We build an indoor 12 kV load break switch and need a sealed vacuum interrupter bottle for each of its three poles.
The bottle breaks load current. It may have to close onto a short circuit, but never has to break one.

1. Volume: 30,000 bottles a year.
2. Rating: 12 kV, 630 A, 50 or 60 Hz, switching up to 3.15 kA.
3. Closed, it carries 20 kA for 3 s and a 50 kA peak without being forced apart. Our contact spring adds 700 ± 100 N.
4. Open, it withstands 42 kV for one minute and 75 kV impulse. Our insulating housing surrounds it; creepage outside is at least 120 mm.
5. Resistance between terminals: at most 35 micro-ohms under our spring.
6. Our drive opens it by 6 ± 1 mm at 1 m/s and may overshoot by 2 mm. Moving mass: at most 0.36 kg.
7. Standing upright without the drive, it stays shut with at least 45 N, new or worn. Holding it open takes at most 130 N.
8. Its vacuum survives a 2000 N opening blow that parts lightly welded contacts, a 250 N hand pull at the end of travel, a 100 N side push, and 30 N·m on the drive rod once the fixed end is bolted down.
9. Our spring follows 3 mm of contact wear. The fitter must see from outside when this is used up.
10. Room: 72 mm across, 180 mm long at full opening.
11. Fixed end: sits on a flat bar, held by an M10 bolt reaching 18 mm in; a 4 mm pin, 12 mm off the axis, stands 3 mm out of the bar.
12. Moving end: takes an M10 drive rod reaching 12 mm in, and a lead clamp of 18 mm bore, 14 mm wide.
13. We make brazed vacuum tubes. Furnace time allows each bottle one pass, with no adjustment inside, and we stock sheet in standard gauges only.

The designer's answer:

**What the switch does to the bottle**

The stem must rise 6 + 1 + 2 = 9 mm and sink 3 mm with wear. Closed, it carries up to 800 N of spring plus air pressure. The 2000 N blow, the 30 N·m and the furnace's softening of metal settle most of the rest.

**Design decisions**

1. **One ribbed ceramic tube.** Alumina insulates and survives brazing. Two shorter tubes with a metal shield clamped between them would add two vacuum seals, so I use one tube, 109 mm long, with a ledge inside for the shield. A smooth tube would need 120 mm just to reach the creepage limit. Eleven ribs, 64 mm across, give about 137 mm along the surface.

2. **Bellows and guide share the same length.** The stem slides through a guide whose sleeve reaches 28 mm down inside the bellows. With all 33 mm of guide above the cap, the bottle would be about 190 mm long at full opening, against 180 allowed. Nested, it is 152.7 mm closed and 162.5 mm at the stop.

   The sleeve's lower end is also the stop. Set at 9 mm, it could stop a bottle 0.8 mm short, since the height tolerances add up: 0.2 mm for the two caps, 0.1 each for the envelope, the guide, the pair of stems and the pair of contacts, and 0.2 for the sealing rings and braze layers. The stem's stop shoulder therefore sits 0.8 mm lower. The stop is at 9.8 mm, and between 9.0 and 10.6 mm on any bottle within these tolerances.

3. **Air keeps it shut.** Air is inside the bellows and vacuum outside. On a mean diameter of 29.75 mm, 695 mm² × 0.101 N/mm² gives 70 N of closing force. The bellows is 316L, 34 mm outside, 25.5 inside and 48 long. Opening shortens it by up to 9 mm, 19% of that length; at 40 mm it would be 23%, above the fifth by which I let formed folds shorten. I estimate a rate of 5.8 N/mm, still to be tested.

4. **Contacts that a fault does not lift.** The arc stays diffuse at load currents, so plain butt discs serve, without slots to drive the arc. Through a single touching spot, a 50 kA peak repels with about 10⁻⁷ × 50,000² × 3.3 = 830 N. The weakest spring and the air give only 670 N, or about 660 N with worn contacts. A hollow middle leaves a ring from 16 to 26 mm, which should touch at three spots or more and divide the force to about 280 N. The discs are 30 mm across, of copper with chromium to resist welding. Discs of 40 mm with the same gaps round them would make the bottle 74 mm wide, against 72.

5. **Metal vapour kept off the ceramic.** Two copper half shells lie brim to brim on the ledge, centred on the open gap. Each has a 33 mm end hole, so a 30 mm contact passes during assembly. One shell could not be drawn with a neck at both ends and a brim in the middle; two equal halves need one tool set. The shells float electrically, 5.4 mm from the contacts. A steel cup on the stem shades the bellows. Free shield rims are rolled, which hides their cut edges from the field.

6. **Seals that survive cooling.** A stainless rim brazed straight to alumina would try to shrink about 10 × 10⁻⁶ × 780 × 56 = 0.4 mm more than the ceramic. A Kovar ring, 0.61 mm thick, goes between them, and the 304L caps are 0.91 mm thick so their rims can give. The same ring carries a pilot for the ceramic, a bead for the cap and a skirt that screens the joint.

7. **Two coppers for two stems.** Both are 20 mm in their main vacuum length: 630 / 314 = 2.0 A/mm² where solid, and 630 / 236 = 2.7 A/mm² round the fixed stem's thread. The fixed stem is pure copper, with 20 mm of thread because the furnace leaves it soft. The moving stem has a shorter thread and takes torque on its keyways, so it is chromium-zirconium copper. Its weakest current section, at the wear groove, is 185 mm²: 3.4 A/mm². Scaling its diameters up by a tenth would take the moving mass to about 0.375 kg, over the limit.

8. **No twist or tilt for the bellows.** The guide bore is 21.08 mm on a 21 mm journal. Tilt is about 0.14° new and 0.16° worn, which keeps the contact within 0.2 mm of the axis. Three keys, 3.95 mm in 4 mm keyways, leave 0.15° of twist each way. A fault at 20,000 / 330 = 61 A/mm² for 3 s warms the journal by roughly 90 K, to about 200 °C from a warm start. Acetal would melt; glass-filled PPS melts only near 280 °C. The groove just above carries 108 A/mm², and the heat it sends down is still to be worked out.

9. **The guide takes its angle from the stem.** It goes in after brazing, slides down the keyways and is bonded where they put it. Nothing needs turning to an angle in the furnace. A steel retainer is dented onto two flats of the guide, holding it down while the epoxy cures.

10. **Wear shown by the stem.** The groove's upper edge stands 3 mm above the guide when new. When it reaches the guide, the bottle is spent, to within about 0.8 mm.

**Making the pieces at 30,000 a year**

- Envelope: pressed isostatically, turned green, fired; ends, bore and ledge ground. It needs stock on ground faces and rounded ribs.
- Caps, shields and retainer: press tools, stock gauges, one thickness per piece. Holes in caps and shields are pierced after drawing; straight metal is left for rolled edges.
- Stems: headed from rod, then turned and tapped. Keyways are milled; shoulders set the heights.
- Contacts: pressed from powder, sintered and turned.
- Bellows: hydroformed from thin tube.
- Guide: injection-moulded with draft, then broached parallel.
- Bought: getter strip and silver-copper braze preforms.

**Assembly**

1. Weld the retainer and the getter to the moving cap.
2. Stack fixed cap, fixed stem, end shield and contact, with braze at each joint.
3. Add the envelope, then both vapour shield halves.
4. Lower in the moving stem with its contact and bellows shield.
5. Add bellows, upper end shield, moving cap and a weight.
6. Pump down, and braze and seal at about 800 °C in one pass.
7. Condition the gap with high voltage; silver the outer ends of the stems.
8. Bond the guide, dent the retainer, cure and test.

**Check against the brief**

| Need | Verdict |
|---|---|
| 1. Volume | Met by the processes chosen, with the one furnace pass that each bottle is allowed |
| 2. Rating and switching | To be tested |
| 3. 20 kA, 50 kA peak | To be tested; 280 N of repulsion against about 660 N, if three spots touch |
| 4. Withstand | To be tested; the mean field is 15 kV/mm at the smallest gap, 5 mm |
| 4. Creepage | Met: about 137 mm, against 120 |
| 5. Resistance | To be tested; I expect 30 micro-ohms at most |
| 6. Travel | Met: the stop is at 9.8 mm, and still at 9.0 mm with every height tolerance against it |
| 6. Moving mass | Met: 0.32 kg, against 0.36 |
| 7. Closing force | To be tested; estimated 73 N new, weight included, and 56 N worn |
| 7. Holding open | To be tested; estimated 108 N at 6 mm, 125 N at 9 mm, the furthest the drive goes |
| 8. Blow, pull, push, torque | To be tested |
| 9. Wear | Missed on some bottles: the groove shows 3 mm at nominal heights, but height tolerances can make it show up to about 0.8 mm early or late; each finished stem needs a mark 3 mm above its guide |
| 10. Room | Met: 64 mm across, against 72; 162.5 mm long at the stop, against 180 |
| 11, 12. Connections | Met: threads 20 and 13 mm deep, for 18 and 12; 16 mm of full 18 mm diameter for the 14 mm clamp; the hole for the 4 mm pin is 4.1 ± 0.05 mm, which leaves room for the silver, and 3.5 mm deep, for 3 |
| 13. One pass, stock sheet | Met: one furnace run; gauges of 0.46, 0.61 and 0.91 mm |

**Weak spots still open**

- 30 N·m is the ceiling. I estimate 110 MPa locally at the key roots and 0.4° of bellows twist. The makers of the PPS and the bellows must confirm both, or the key roots need rounding and the key flanks closer limits.
- The 4 mm pin cannot hold that torque alone: 30 / 0.012 = 2500 N on soft copper. Friction under the tightened M10 bolt must carry most of it; a bolt torque that the soft thread bears has to be calculated.
- The side push puts 11.7 N·m on the thin fixed cap. Its stress needs a sum before release; a wider stem flange would lower it.
- A pull by hand to the stop at 9.8 mm shortens the bellows by 20.4%, just beyond my fifth, and holding it there takes about 130 N. Where the tolerances put the stop at 10.6 mm, it is 22% and about 134 N. The drive stays within 9 mm. The bellows, and the bottle with it, must become 5 mm longer, unless its maker allows 22% and the buyer the extra force.
- The 109 mm outside relies on the switch's housing for the impulse, which the buyer has yet to confirm.

design.py (build123d, millimetres) builds the pieces and their assembly, and ends with product, the parts list, where each made piece names the folder of its shop programs. Its other words: bodies: what moves as one, the first standing still; joins: how the copies of a body hold; joints: a tree, each at 0 in the pose drawn; holds_by: the pair that keeps a setting, or hand, or load; stops: copies that meet at the end of a range; springs: their two ends; order: each copy with the way it comes from, and how far; show: about six seconds of the product at work; stands: false if it is held, hung or bolted down; mounted: what a wall, door or bench holds; set: formed after fitting; part_of: the larger machine; yearly: how many are made in a year; spec: the ratings, loads, sizes and flows of such a product; tools: tool points with their payload; fills: oil, gas, sand, potting or vacuum in a vessel, not drawn; tolerances: datums, sizes and fits that matter, by piece.

FILE: design.py
"""Vacuum interrupter for a load break switch: 12 kV, 630 A. Drawn closed, moving end up."""
from math import cos, radians, sqrt, tan

from build123d import *


# Envelope
BODY_D, BODY_H, BODY_CHAMFER = 61, 109, 0.4
BORE_D = 49  # ground, since it centres the shields
RIB_D, RIB_PITCH, RIB_FLANK, RIB_TIP_R, RIB_ROOT_R = 64, 8.5, 52, 2, 1.2
RIB_GROUPS = [(6, 4), (50.5, 7)]  # first crest and number of ribs, below and above the smooth band
LEDGE_D, LEDGE_H, LEDGE_AT, LEDGE_R = 43, 3, 41, 0.3  # the vapour shield is brazed on its metallised top

# Caps and end shields; sheet is in the shop's stock gauges
CAP_D, CAP_H, FIXED_CAP_R, MOVING_CAP_R = 56, 8.5, 5.5, 2.8
CAP_T = 0.91  # thin, so that the rims give as the seals cool
DOME_H, DOME_SLOPE = 1.5, 60  # the bellows' seat in the moving cap
SEAL_D, SEAL_T = 61.5, 0.61
BEAD_H, PILOT_H, PILOT_GAP = 2, 1.8, 0.2  # the bead centres the cap; the pilot stands in the ceramic's bore
SKIRT_D, SKIRT_H, SKIRT_HOLE = 45, 7, 37
CURL, CURL_R = 225, 1.4  # each shield's rim is rolled through so many degrees, which hides its cut edge

# Stems: each ends in a flat terminal face with an ISO metric M10 hole
BRAZE_GAP = 0.1  # on the diameter
THREAD, THREAD_PITCH, MOUTH, RUN_OUT = 10, 1.5, 0.5, 2.5
FIXED_THREAD_L, MOVING_THREAD_L = 20, 13
STEM_D, PEG_D, PEG_H, EDGE, LEAD = 20, 12, 1.5, 0.5, 0.3
TERMINAL_D, TERMINAL_OUT, FLANGE_D, FLANGE_H, CONE_H = 34, 1, 42, 2.5, 4  # the flange backs the fixed cap's floor
DOWEL_D, DOWEL_H, DOWEL_AT = 4.1, 3.5, 12  # +/- 0.05, for a 4 mm pin in the switch's bar, which keeps the bottle from turning
END_D, END_OUT = 18, 19.5
WEAR, NECK_D, NECK_W = 3, 16.2, 1.6  # the groove's upper edge meets the guide when the contacts are spent
SHANK_D, FLAT_AT = 19.5, 9.1  # the keyways' floors run out as flats
KEY_ANGLES = (90, 210, 330)
JOURNAL_D, KEYWAY_W = 21, 4
COLLAR_D, COLLAR_H, STOP_D = 27, 2, 23.5
GAP, TRAVEL = 6, 9.8  # rated gap, +/- 1; the guide's stop leaves room for that, 2 of overshoot and 0.8 of height tolerances

# Contacts, bellows and shields
CONTACT_D, CONTACT_H, FACE_R, BACK_R, SOCKET_H = 30, 5, 2, 1, 1.6
HOLLOW_D, HOLLOW_H = 14, 1.5  # the faces meet on a ring, at several spots, so that a fault's peak does not lift them
BELLOWS_OD, BELLOWS_ID, BELLOWS_L = 34, 25.5, 48
CUP_D, CUP_H, CUP_T, CUP_CURL_R = 40, 14, 0.46, 1  # bellows shield
SHIELD_D, SHIELD_H, SHIELD_T, SHIELD_R, SHIELD_HOLE = 42, 23, 0.61, 3, 33  # each half of the vapour shield
BRIM_D = 48.4  # it grows to the ceramic's bore in the furnace, which centres it
GETTER, GETTER_AT = (15, 4, 0.3), 22

# Guide and retainer
GUIDE_D, GUIDE_H, GUIDE_CHAMFER = 44.4, 5, 1.4
RECESS_D, RECESS_H, RECESS_CIRCLE, RECESSES = 2.5, 0.5, 34, 6
VENT_D = 1.5  # the bellows breathes through the recesses
SLEEVE_D, SLEEVE_L = 24.5, 28
BORE_PLAY, KEY_PLAY, TIP_PLAY = 0.08, 0.05, 0.1  # on the journal's diameter, across a key and under it
KEY_BAND = 0.015  # plus or minus, on each flank
WALL, RIM_W, WEB, ROOT_R, DRAFT = 2, 2.5, 1.2, 0.8, 0.6
RETAINER_D, RETAINER_H, RETAINER_T, FOOT_D = 46, 4.5, 0.61, 51
DENT_Z, DENT_AT, DENTS = 3.2, 24, 2  # the rim is staked onto flats of the guide

# Heights above the fixed terminal's face
FLANGE_Z = TERMINAL_OUT + CAP_T
BODY_Z = TERMINAL_OUT + CAP_H + SEAL_T
TOP_Z = BODY_Z + BODY_H + SEAL_T + CAP_H
LEDGE_Z = BODY_Z + LEDGE_AT
TOUCH_Z = LEDGE_Z + SHIELD_T - GAP / 2
BELLOWS_Z = TOP_Z + DOME_H - CAP_T - BELLOWS_L
STEM_Z = TOUCH_Z + CONTACT_H
END_Z = TOP_Z + GUIDE_H + END_OUT

# Lengths along the stems
FIXED_L = TOUCH_Z - CONTACT_H
MOVING_L = END_Z - STEM_Z
SEAT_AT = BELLOWS_Z - CUP_T - STEM_Z
STOP_AT = TOP_Z - SLEEVE_L - TRAVEL - STEM_Z
GUIDE_AT = MOVING_L - END_OUT
NECK_AT = GUIDE_AT + WEAR - NECK_W
KEYWAY_END = STOP_AT - EDGE
ON_FLOOR = (Align.CENTER, Align.CENTER, Align.MIN)


def drawn(line, radii, thickness):
    """A round sheet piece: one face as (r, z) corners with their radii; the metal lies to its left."""
    with BuildPart() as shell:
        with BuildSketch(Plane.XZ):
            with BuildLine():
                FilletPolyline(*line, radius=radii)
                offset(amount=thickness, side=Side.LEFT)
            make_face()
        revolve(axis=Axis.Z)
    return shell.part


def curled(section, centre, radius, start):
    """A drawn piece whose rim is rolled about centre, through CURL degrees counterclockwise from start."""
    with BuildPart() as shell:
        with BuildSketch(Plane.XZ):
            with BuildLine():
                CenterArc(centre, radius, start, CURL)
                offset(amount=section[2], side=Side.LEFT)
            make_face()
        revolve(axis=Axis.Z)
        add(drawn(*section))
    return shell.part


def tapped_hole(depth):
    """The M10 terminal hole, from z = 0 upward."""
    r, core = THREAD / 2, (THREAD - THREAD_PITCH) / 2
    with BuildPart() as hole:
        with BuildSketch(Plane.XZ):
            Polygon((0, 0), (r + MOUTH, 0), (r, MOUTH), (r, depth), (core, depth), (core, depth + RUN_OUT),
                    (0, depth + RUN_OUT + core / tan(radians(59))), align=None)
        revolve(axis=Axis.Z)
    return hole.part


def make_envelope(stock=0):
    """Alumina tube; stock is what is ground off its ends, bore and ledge."""
    slope, over = tan(radians(RIB_FLANK)), 1 / cos(radians(RIB_FLANK)) - 1
    tip = RIB_D / 2 + RIB_TIP_R * over
    root, foot = tip - slope * RIB_PITCH / 2, (tip - BODY_D / 2) / slope
    ribs = []
    for first, count in RIB_GROUPS:
        wave = [(root if k % 2 else tip, first + k * RIB_PITCH / 2) for k in range(2 * count - 1)]
        ribs += [(BODY_D / 2, first - foot), *wave, (BODY_D / 2, wave[-1][1] + foot)]
    bore, seat = BORE_D / 2 - stock, LEDGE_AT + stock
    ledge = [(bore, seat), (LEDGE_D / 2, seat), (LEDGE_D / 2, LEDGE_AT - LEDGE_H), (bore, LEDGE_AT - 2 * LEDGE_H + stock)]
    with BuildPart() as envelope:
        with BuildSketch(Plane.XZ) as wall:
            Polygon((bore, -stock), (BODY_D / 2, -stock), *ribs, (BODY_D / 2, BODY_H + stock), (bore, BODY_H + stock), *ledge, align=None)
            corners = wall.vertices().filter_by_position(Axis.Y, 1, BODY_H - 1)
            fillet([v for v in corners if v.X < RIB_D / 2 and abs(v.Y - seat) > LEDGE_R], RIB_ROOT_R)
            fillet([v for v in wall.vertices() if abs(v.Y - seat) < LEDGE_R], LEDGE_R)
            fillet([v for v in wall.vertices() if v.X > RIB_D / 2], RIB_TIP_R)
            ends = wall.vertices().group_by(Axis.Y)
            chamfer(ends[0] + ends[-1], BODY_CHAMFER + stock)
        revolve(axis=Axis.Z)
    return envelope.part


# Sections of the sheet pieces: corners, radii, thickness. The bellows' lips lie on flats that end, at LIP_R, in a corner that centres them
LIP_R, PILOT_R, BEAD_R = (BELLOWS_OD + BRAZE_GAP) / 2, (BORE_D - PILOT_GAP) / 2, CAP_D / 2 - CAP_T - 2 * SEAL_T
DOME_R = LIP_R + 2 * CAP_T * tan(radians(DOME_SLOPE / 2))
FLOOR_R = LIP_R + 2 * CUP_T * tan(radians(DOME_SLOPE / 2))
FIXED_CAP = [((TERMINAL_D + BRAZE_GAP) / 2, 0), (CAP_D / 2, 0), (CAP_D / 2, CAP_H)], [FIXED_CAP_R], CAP_T
MOVING_CAP = ([(BELLOWS_ID / 2, -DOME_H), (DOME_R, -DOME_H), (DOME_R + DOME_H / tan(radians(DOME_SLOPE)), 0), (CAP_D / 2, 0), (CAP_D / 2, CAP_H)],
              [2 * CAP_T, CAP_T, MOVING_CAP_R], CAP_T)
END_SHIELD = ([(SKIRT_HOLE / 2 + CURL_R, -SKIRT_H), (SKIRT_D / 2, -SKIRT_H), (PILOT_R, -PILOT_H), (PILOT_R, BEAD_H), (BEAD_R, BEAD_H),
               (BEAD_R, 0), (SEAL_D / 2, 0)], [3 * SEAL_T, 3 * SEAL_T, 1.1 * SEAL_T, 1.1 * SEAL_T, 2 * SEAL_T], SEAL_T)
CUP = ([((STOP_D + BRAZE_GAP) / 2, 0), (FLOOR_R, 0), (CUP_D / 2, (CUP_D / 2 - FLOOR_R) * tan(radians(DOME_SLOPE))), (CUP_D / 2, CUP_H)],
       [2 * CUP_T, 10 * CUP_T], CUP_T)
SHIELD = ([(SHIELD_HOLE / 2 + CURL_R, -SHIELD_H), (SHIELD_D / 2, -SHIELD_H), (SHIELD_D / 2, 0), (BRIM_D / 2, 0)],
          [SHIELD_R, 2 * SHIELD_T], SHIELD_T)
RETAINER = ([(RETAINER_D / 2 - RETAINER_T, RETAINER_H), (RETAINER_D / 2 - RETAINER_T, 0), (FOOT_D / 2, 0)],
            [3 * RETAINER_T], RETAINER_T)


def make_fixed_cap():
    return drawn(*FIXED_CAP)


def make_moving_cap():
    """The bellows' upper lip is brazed in its dome, on an unbroken land."""
    return drawn(*MOVING_CAP)


def make_end_shield():
    """Its flange is the sealing ring between ceramic and cap, which bead and pilot line up; its skirt screens that joint."""
    return curled(END_SHIELD, (SKIRT_HOLE / 2 + CURL_R, CURL_R - SKIRT_H), CURL_R, 270 - CURL)


def make_bellows_shield():
    return curled(CUP, (CUP_D / 2 - CUP_CURL_R, CUP_H), CUP_CURL_R, 0)


def make_vapour_shield():
    """One half. Two lie brim to brim on the envelope's ledge, shut round the contacts, and float electrically."""
    return curled(SHIELD, (SHIELD_HOLE / 2 + CURL_R, CURL_R - SHIELD_H), CURL_R, 270 - CURL)


def make_contact():
    with BuildPart() as contact:
        Cylinder(CONTACT_D / 2, CONTACT_H, align=ON_FLOOR)
        fillet(contact.edges().sort_by(Axis.Z)[-1], FACE_R)
        fillet(contact.edges().sort_by(Axis.Z)[0], BACK_R)
        Cylinder(PEG_D / 2, SOCKET_H, align=ON_FLOOR, mode=Mode.SUBTRACT)
        chamfer(contact.faces().sort_by(Axis.Z)[0].inner_wires()[0].edges(), LEAD)
        with Locations((0, 0, CONTACT_H)):
            Hole(HOLLOW_D / 2, HOLLOW_H)
        fillet(contact.faces().sort_by(Axis.Z)[-1].inner_wires()[0].edges(), BACK_R)
    return contact.part


# Outlines of the stems, as (r, z)
PEG = [((PEG_D - BRAZE_GAP) / 2 - LEAD, -PEG_H), ((PEG_D - BRAZE_GAP) / 2, LEAD - PEG_H), ((PEG_D - BRAZE_GAP) / 2, 0),
       (STEM_D / 2 - EDGE, 0), (STEM_D / 2, EDGE)]
TERMINAL = [(TERMINAL_D / 2 - EDGE, 0), (TERMINAL_D / 2, EDGE), (TERMINAL_D / 2, FLANGE_Z), (FLANGE_D / 2, FLANGE_Z),
            (FLANGE_D / 2, FLANGE_Z + FLANGE_H)]
INNER_END = [*PEG, (STEM_D / 2, SEAT_AT - COLLAR_H - (COLLAR_D - STEM_D) / 2), (COLLAR_D / 2, SEAT_AT - COLLAR_H),
             (COLLAR_D / 2, SEAT_AT)]
OUTER_END = [(END_D / 2 - EDGE, MOVING_L), (END_D / 2, MOVING_L - EDGE), (END_D / 2, NECK_AT), (SHANK_D / 2 - EDGE, NECK_AT),
             (SHANK_D / 2, NECK_AT - EDGE), (SHANK_D / 2, GUIDE_AT), (JOURNAL_D / 2, GUIDE_AT - (JOURNAL_D - SHANK_D) / 2),
             (JOURNAL_D / 2, STOP_AT), (STOP_D / 2 - LEAD, STOP_AT), (STOP_D / 2, STOP_AT - LEAD), (STOP_D / 2, SEAT_AT)]


def make_fixed_stem():
    with BuildPart() as stem:
        with BuildSketch(Plane.XZ):
            Polygon((0, 0), *TERMINAL, (STEM_D / 2, FLANGE_Z + FLANGE_H + CONE_H), *[(r, FIXED_L - z) for r, z in reversed(PEG)],
                    (0, FIXED_L + PEG_H), align=None)
        revolve(axis=Axis.Z)
        add(tapped_hole(FIXED_THREAD_L), mode=Mode.SUBTRACT)
        with Locations((DOWEL_AT, 0)):
            Hole(DOWEL_D / 2, DOWEL_H)
    return stem.part


def make_moving_stem():
    """From the contact upward: peg, collar for the bellows shield, stop shoulder, journal with three keyways, wear groove,
    and the tapped end: the lead's clamp grips its outside, and the drive rod screws in."""
    with BuildPart() as stem:
        with BuildSketch(Plane.XZ):
            Polygon((0, -PEG_H), *INNER_END, *reversed(OUTER_END), (0, MOVING_L), align=None)
            with Locations((NECK_D / 2, NECK_AT)):
                Rectangle(END_D, NECK_W, align=Align.MIN, mode=Mode.SUBTRACT)
        revolve(axis=Axis.Z)
        with BuildSketch(*[Plane.YZ.rotated((0, 0, angle)).offset(FLAT_AT) for angle in KEY_ANGLES]):
            SlotCenterPoint((0, GUIDE_AT), (0, KEYWAY_END), KEYWAY_W)
            with Locations((0, GUIDE_AT)):
                Rectangle(SHANK_D, WEAR, align=(Align.CENTER, Align.MIN))
        extrude(amount=STOP_D, mode=Mode.SUBTRACT)
        with Locations(Location((0, 0, MOVING_L), (180, 0, 0))):
            add(tapped_hole(MOVING_THREAD_L), mode=Mode.SUBTRACT)
    return stem.part


def make_bellows():
    """Air inside, vacuum outside, so that the air shuts the contacts. Each end is a flat lip at the outer diameter."""
    with BuildPart() as bellows:
        Cylinder(BELLOWS_OD / 2, BELLOWS_L, align=ON_FLOOR)
        Hole(BELLOWS_ID / 2)
    return bellows.part


def make_getter():
    with BuildPart() as getter:
        Box(*GETTER, align=ON_FLOOR)
    return getter.part


def dents(r):
    """What lies beyond the flats of the stakes, which lean in by 45 degrees from r at DENT_Z."""
    with BuildPart() as wedges:
        with BuildSketch(*[Plane.XZ.rotated((0, 0, DENT_AT + k * 360 / DENTS)) for k in range(DENTS)]):
            Polygon((r + 1, DENT_Z - 1), (r + 1, DENT_Z + WALL), (r - WALL, DENT_Z + WALL), align=None)
        extrude(amount=r, both=True)
    return wedges.part


def keyed_bore(stock=0):
    """The section of the guide's bore, less the stock that the broach takes."""
    with BuildSketch() as bore:
        Circle((JOURNAL_D + BORE_PLAY) / 2 - stock)
        with Locations(*[Rot(Z=angle) * Pos(FLAT_AT + TIP_PLAY - stock, 0) for angle in KEY_ANGLES]):
            Rectangle(KEYWAY_W, KEYWAY_W - KEY_PLAY + 2 * stock, align=(Align.MIN, Align.CENTER), mode=Mode.SUBTRACT)
    return bore.sketch


def make_guide(bored=True):
    """Flange, cored and ribbed beneath, and sleeve. The bore is broached parallel, with three keys along all its length."""
    r, sleeve, roof, lean = GUIDE_D / 2, SLEEVE_D / 2, GUIDE_H - WALL, tan(radians(DRAFT))
    with BuildPart() as guide:
        with BuildSketch(Plane.XZ) as section:
            Polygon((0, -SLEEVE_L), (sleeve - lean * (SLEEVE_L + roof), -SLEEVE_L), (sleeve, roof), (r - RIM_W - lean * roof, roof),
                    (r - RIM_W, 0), (r, 0), (r - lean * roof, GUIDE_H - GUIDE_CHAMFER), (r - GUIDE_CHAMFER, GUIDE_H), (0, GUIDE_H), align=None)
            fillet([v for v in section.vertices() if v.Y == roof], ROOT_R)
        revolve(axis=Axis.Z)
        with BuildSketch(Plane.XY.offset(roof)):
            with PolarLocations((r + sleeve - RIM_W) / 2, RECESSES):
                Rectangle(r - sleeve, WEB)
        extrude(amount=DOME_H + TIP_PLAY - roof, taper=DRAFT)
        with Locations((0, 0, GUIDE_H)), PolarLocations(RECESS_CIRCLE / 2, RECESSES, 30):
            CounterBoreHole(VENT_D / 2, RECESS_D / 2, RECESS_H)
        add(dents(RETAINER_D / 2 - RETAINER_T * sqrt(2)), mode=Mode.SUBTRACT)
        if bored:
            extrude(keyed_bore(), SLEEVE_L, both=True, mode=Mode.SUBTRACT)
    return guide.part


def make_retainer():
    """As staked: its rim is dented onto the guide's two flats, wherever the stem's keyways have put these."""
    with BuildPart() as room:
        Cylinder(RETAINER_D / 2 - RETAINER_T, RETAINER_H, align=ON_FLOOR)
        add(dents(RETAINER_D / 2 - RETAINER_T * sqrt(2)), mode=Mode.SUBTRACT)
    with BuildPart() as retainer:
        add(drawn(*RETAINER))
        with Locations((0, 0, RETAINER_H / 2)):
            Cylinder((RETAINER_D - RETAINER_T) / 2, RETAINER_H / 2, align=ON_FLOOR)
        add([room.part, dents(RETAINER_D / 2)], mode=Mode.SUBTRACT)
    return retainer.part


if __name__ == "__main__":
    end_shield, vapour_shield, contact = make_end_shield(), make_vapour_shield(), make_contact()
    OVER = (180, 0, 0)
    assembly = Compound(children=[
        Location((0, 0, BODY_Z)) * make_envelope(),  # Envelope-1
        Location((0, 0, 0)) * make_fixed_stem(),  # Fixed stem-1
        Location((0, 0, TERMINAL_OUT)) * make_fixed_cap(),  # Fixed cap-1
        Location((0, 0, TOP_Z), OVER) * make_moving_cap(),  # Moving cap-1
        Location((0, GETTER_AT, TOP_Z - CAP_T), OVER) * make_getter(),  # Getter-1
        Location((0, 0, BODY_Z), OVER) * end_shield,  # End shield-1
        Location((0, 0, BODY_Z + BODY_H)) * end_shield,  # End shield-2
        Location((0, 0, FIXED_L)) * contact,  # Contact-1
        Location((0, 0, STEM_Z), OVER) * contact,  # Contact-2
        Location((0, 0, LEDGE_Z)) * vapour_shield,  # Vapour shield-1
        Location((0, 0, LEDGE_Z + 2 * SHIELD_T), OVER) * vapour_shield,  # Vapour shield-2
        Location((0, 0, STEM_Z)) * make_moving_stem(),  # Moving stem-1
        Location((0, 0, BELLOWS_Z - CUP_T)) * make_bellows_shield(),  # Bellows shield-1
        Location((0, 0, BELLOWS_Z)) * make_bellows(),  # Bellows-1
        Location((0, 0, TOP_Z)) * make_retainer(),  # Retainer-1
        Location((0, 0, TOP_Z)) * make_guide(),  # Guide-1
    ])

UP, DOWN = [0, 0, 1], [0, 0, -1]


def put(copy, travel=20, way=UP):
    return {"put": [copy], "from": way, "travel": travel}


def flanks(width, z):
    """The flanks of keys and keyways are held close, since their play twists the bellows."""
    return {"features": [{"at": list(Vector(FLAT_AT + EDGE, side * width / 2, z).rotate(Axis.Z, angle)), "place": KEY_BAND}
                         for angle in KEY_ANGLES for side in (-1, 1)]}


def terminal(z, depth):
    return [{"male": False, "d": THREAD, "pitch": THREAD_PITCH, "from": [0, 0, z], "to": [0, 0, z + depth]}]


product = {
    "name": "Vacuum interrupter 12 kV 630 A",
    "yearly": 30000,
    "part_of": "load break switch",
    "pieces": {
        "Envelope": {"folder": "envelope", "material": "ceramic Al2O3", "finish": "white glaze"},
        "Fixed cap": {"folder": "fixed_cap", "material": "stainless steel 304L", "finish": "stainless steel"},
        "Moving cap": {"folder": "moving_cap", "material": "stainless steel 304L", "finish": "stainless steel"},
        "End shield": {"folder": "end_shield", "material": "nickel alloy Kovar", "finish": "nickel"},
        # the stems are silvered on their outer ends only, and are bare copper in the vacuum
        "Fixed stem": {"folder": "fixed_stem", "material": "copper OFHC", "finish": "silver", "threads": terminal(0, FIXED_THREAD_L)},
        # chromium copper leaves the furnace twice as strong as pure copper, for the tapped end and the keyways
        "Moving stem": {"folder": "moving_stem", "material": "copper CuCr1Zr", "finish": "silver", "threads": terminal(MOVING_L, -MOVING_THREAD_L)},
        "Contact": {"folder": "contact", "material": "copper-chromium contact", "finish": "copper"},
        "Bellows": {"folder": "bellows", "material": "stainless steel 316L", "finish": "stainless steel"},
        "Bellows shield": {"folder": "bellows_shield", "material": "stainless steel 304L", "finish": "nickel"},
        "Vapour shield": {"folder": "vapour_shield", "material": "copper OFHC", "finish": "copper"},
        "Guide": {"folder": "guide", "material": "PPS-GF40", "finish": "#5c6066 plastic"},
        "Retainer": {"folder": "retainer", "material": "stainless steel 304L", "finish": "stainless steel", "set": True},
        # the getter's material is that of its strip; the zirconium alloy is a layer on it
        "Getter": {"bought": "zirconium alloy getter on stainless strip 15 x 4", "material": "stainless steel 304", "finish": "stainless steel", "grams": 0.15},
    },
    "bodies": {"bottle": ["Envelope-1"], "stem": ["Moving stem-1", "Contact-2", "Bellows shield-1"]},
    "joins": [  # each braze takes a preform of silver-copper filler, which is no piece here
        ["Getter-1", "Moving cap-1", "weld"],  # spot welds
        ["Fixed cap-1", "Fixed stem-1", "braze"],
        ["Contact-1", "Fixed stem-1", "braze"],
        ["End shield-1", "Fixed cap-1", "braze"],
        ["Envelope-1", "End shield-1", "braze"],
        ["Vapour shield-1", "Envelope-1", "braze"],
        ["Vapour shield-2", "Vapour shield-1", "braze"],
        ["Contact-2", "Moving stem-1", "braze"],
        ["Bellows shield-1", "Moving stem-1", "braze"],
        ["Bellows-1", "Moving cap-1", "braze"],  # its other end is brazed alike to the bellows shield, and moves with it
        ["End shield-2", "Envelope-1", "braze"],
        ["Moving cap-1", "End shield-2", "braze"],
        ["Retainer-1", "Moving cap-1", "weld"],  # by laser, before the furnace, in a fixture that centres it on the dome
        # epoxy on the plasma-treated rim sets the guide at the stem's own angle, with no play; 30 Nm on the stem shears it with 2 MPa
        ["Guide-1", "Moving cap-1", "glue"],
        ["Guide-1", "Retainer-1", "glue"],
        ["Retainer-1", "Guide-1", "stake"],  # the dents hold the guide down while the epoxy cures, and back it up
    ],
    # the air shuts it with about 70 N; the switch opens it to GAP and latches it; worn contacts let it sink WEAR below 0
    "joints": [{"name": "open", "type": "slide", "on": "bottle", "moves": "stem", "at": [0, 0, TOP_Z], "axis": UP, "range": [0, TRAVEL],
                "holds_by": "load"}],
    "stops": [{"joint": "open", "at": 0, "between": ["Contact-2", "Contact-1"]},
              {"joint": "open", "at": TRAVEL, "between": ["Moving stem-1", "Guide-1"]}],  # met in handling only; the switch stops it sooner
    "springs": [{"copy": "Bellows-1", "from": ["stem", [0, 0, BELLOWS_Z]], "to": ["bottle", [0, 0, BELLOWS_Z + BELLOWS_L]]}],
    "tolerances": {"Moving stem": flanks(KEYWAY_W, GUIDE_AT - SLEEVE_L / 2), "Guide": flanks(KEYWAY_W - KEY_PLAY, -SLEEVE_L / 2)},
    "stands": False, "mounted": ["Fixed stem-1"],  # bolted to the switch by its fixed terminal
    "fills": [{"in": "Envelope-1", "of": "vacuum", "litres": 0.17}],
    "order": [  # each piece centres the next, and all are brazed in one run under a weight
        {"group": "top", "steps": [{"put": ["Moving cap-1"]}, put("Retainer-1"), put("Getter-1", 20, DOWN)]},
        {"group": "stem", "steps": [{"put": ["Moving stem-1"]}, put("Contact-2", 10, DOWN), put("Bellows shield-1", 80)]},
        {"put": ["Fixed cap-1"]}, put("Fixed stem-1"), put("End shield-1", 50), put("Contact-1"), put("Envelope-1", 50),
        put("Vapour shield-1", 100), put("Vapour shield-2", 80), put("@stem", 80), put("Bellows-1", 80), put("End shield-2", 50),
        put("@top", 40),
        put("Guide-1", 60),  # after the furnace
    ],
    "show": [{"move": {"open": GAP}, "seconds": 1.5}, {"move": {"open": 0}, "seconds": 1.5}] * 2,
    "spec": {  # ka is carried for 3 s, not broken; bil_kv holds outside only in the switch's insulating housing
        "volts": 12000, "amps": 630, "hz": 50, "ka": 20, "bil_kv": 75, "watts_lost": 12, "cooling": "AN", "ip": "IP00",
        "size": [RIB_D, RIB_D, END_Z], "grams": 1100,
        "mates": [["Fixed stem-1", "M10"], ["Moving stem-1", "M10"]],
        "swap": {"pull": UP, "grip": "Envelope-1", "release": "M10 terminal bolts", "live": False, "tools": True},
        # contact spring and air; the drive's blow that parts a weld; a push from the side; a pull against the stop; the rod's tightening
        # the air also presses on all the outside with 1 bar
        "loads": [{"on": "Moving stem-1", "newtons": 800, "way": DOWN, "at": [0, 0, END_Z]},
                  {"on": "Contact-1", "newtons": 2000, "way": UP, "at": [0, 0, TOUCH_Z]},
                  {"on": "Envelope-1", "newtons": 100, "way": [1, 0, 0], "at": [-BODY_D / 2, 0, BODY_Z + BODY_H - 1]},
                  {"joint": "open", "newtons": 250}, {"joint": "open", "newton_metres": 30}],
    },
}
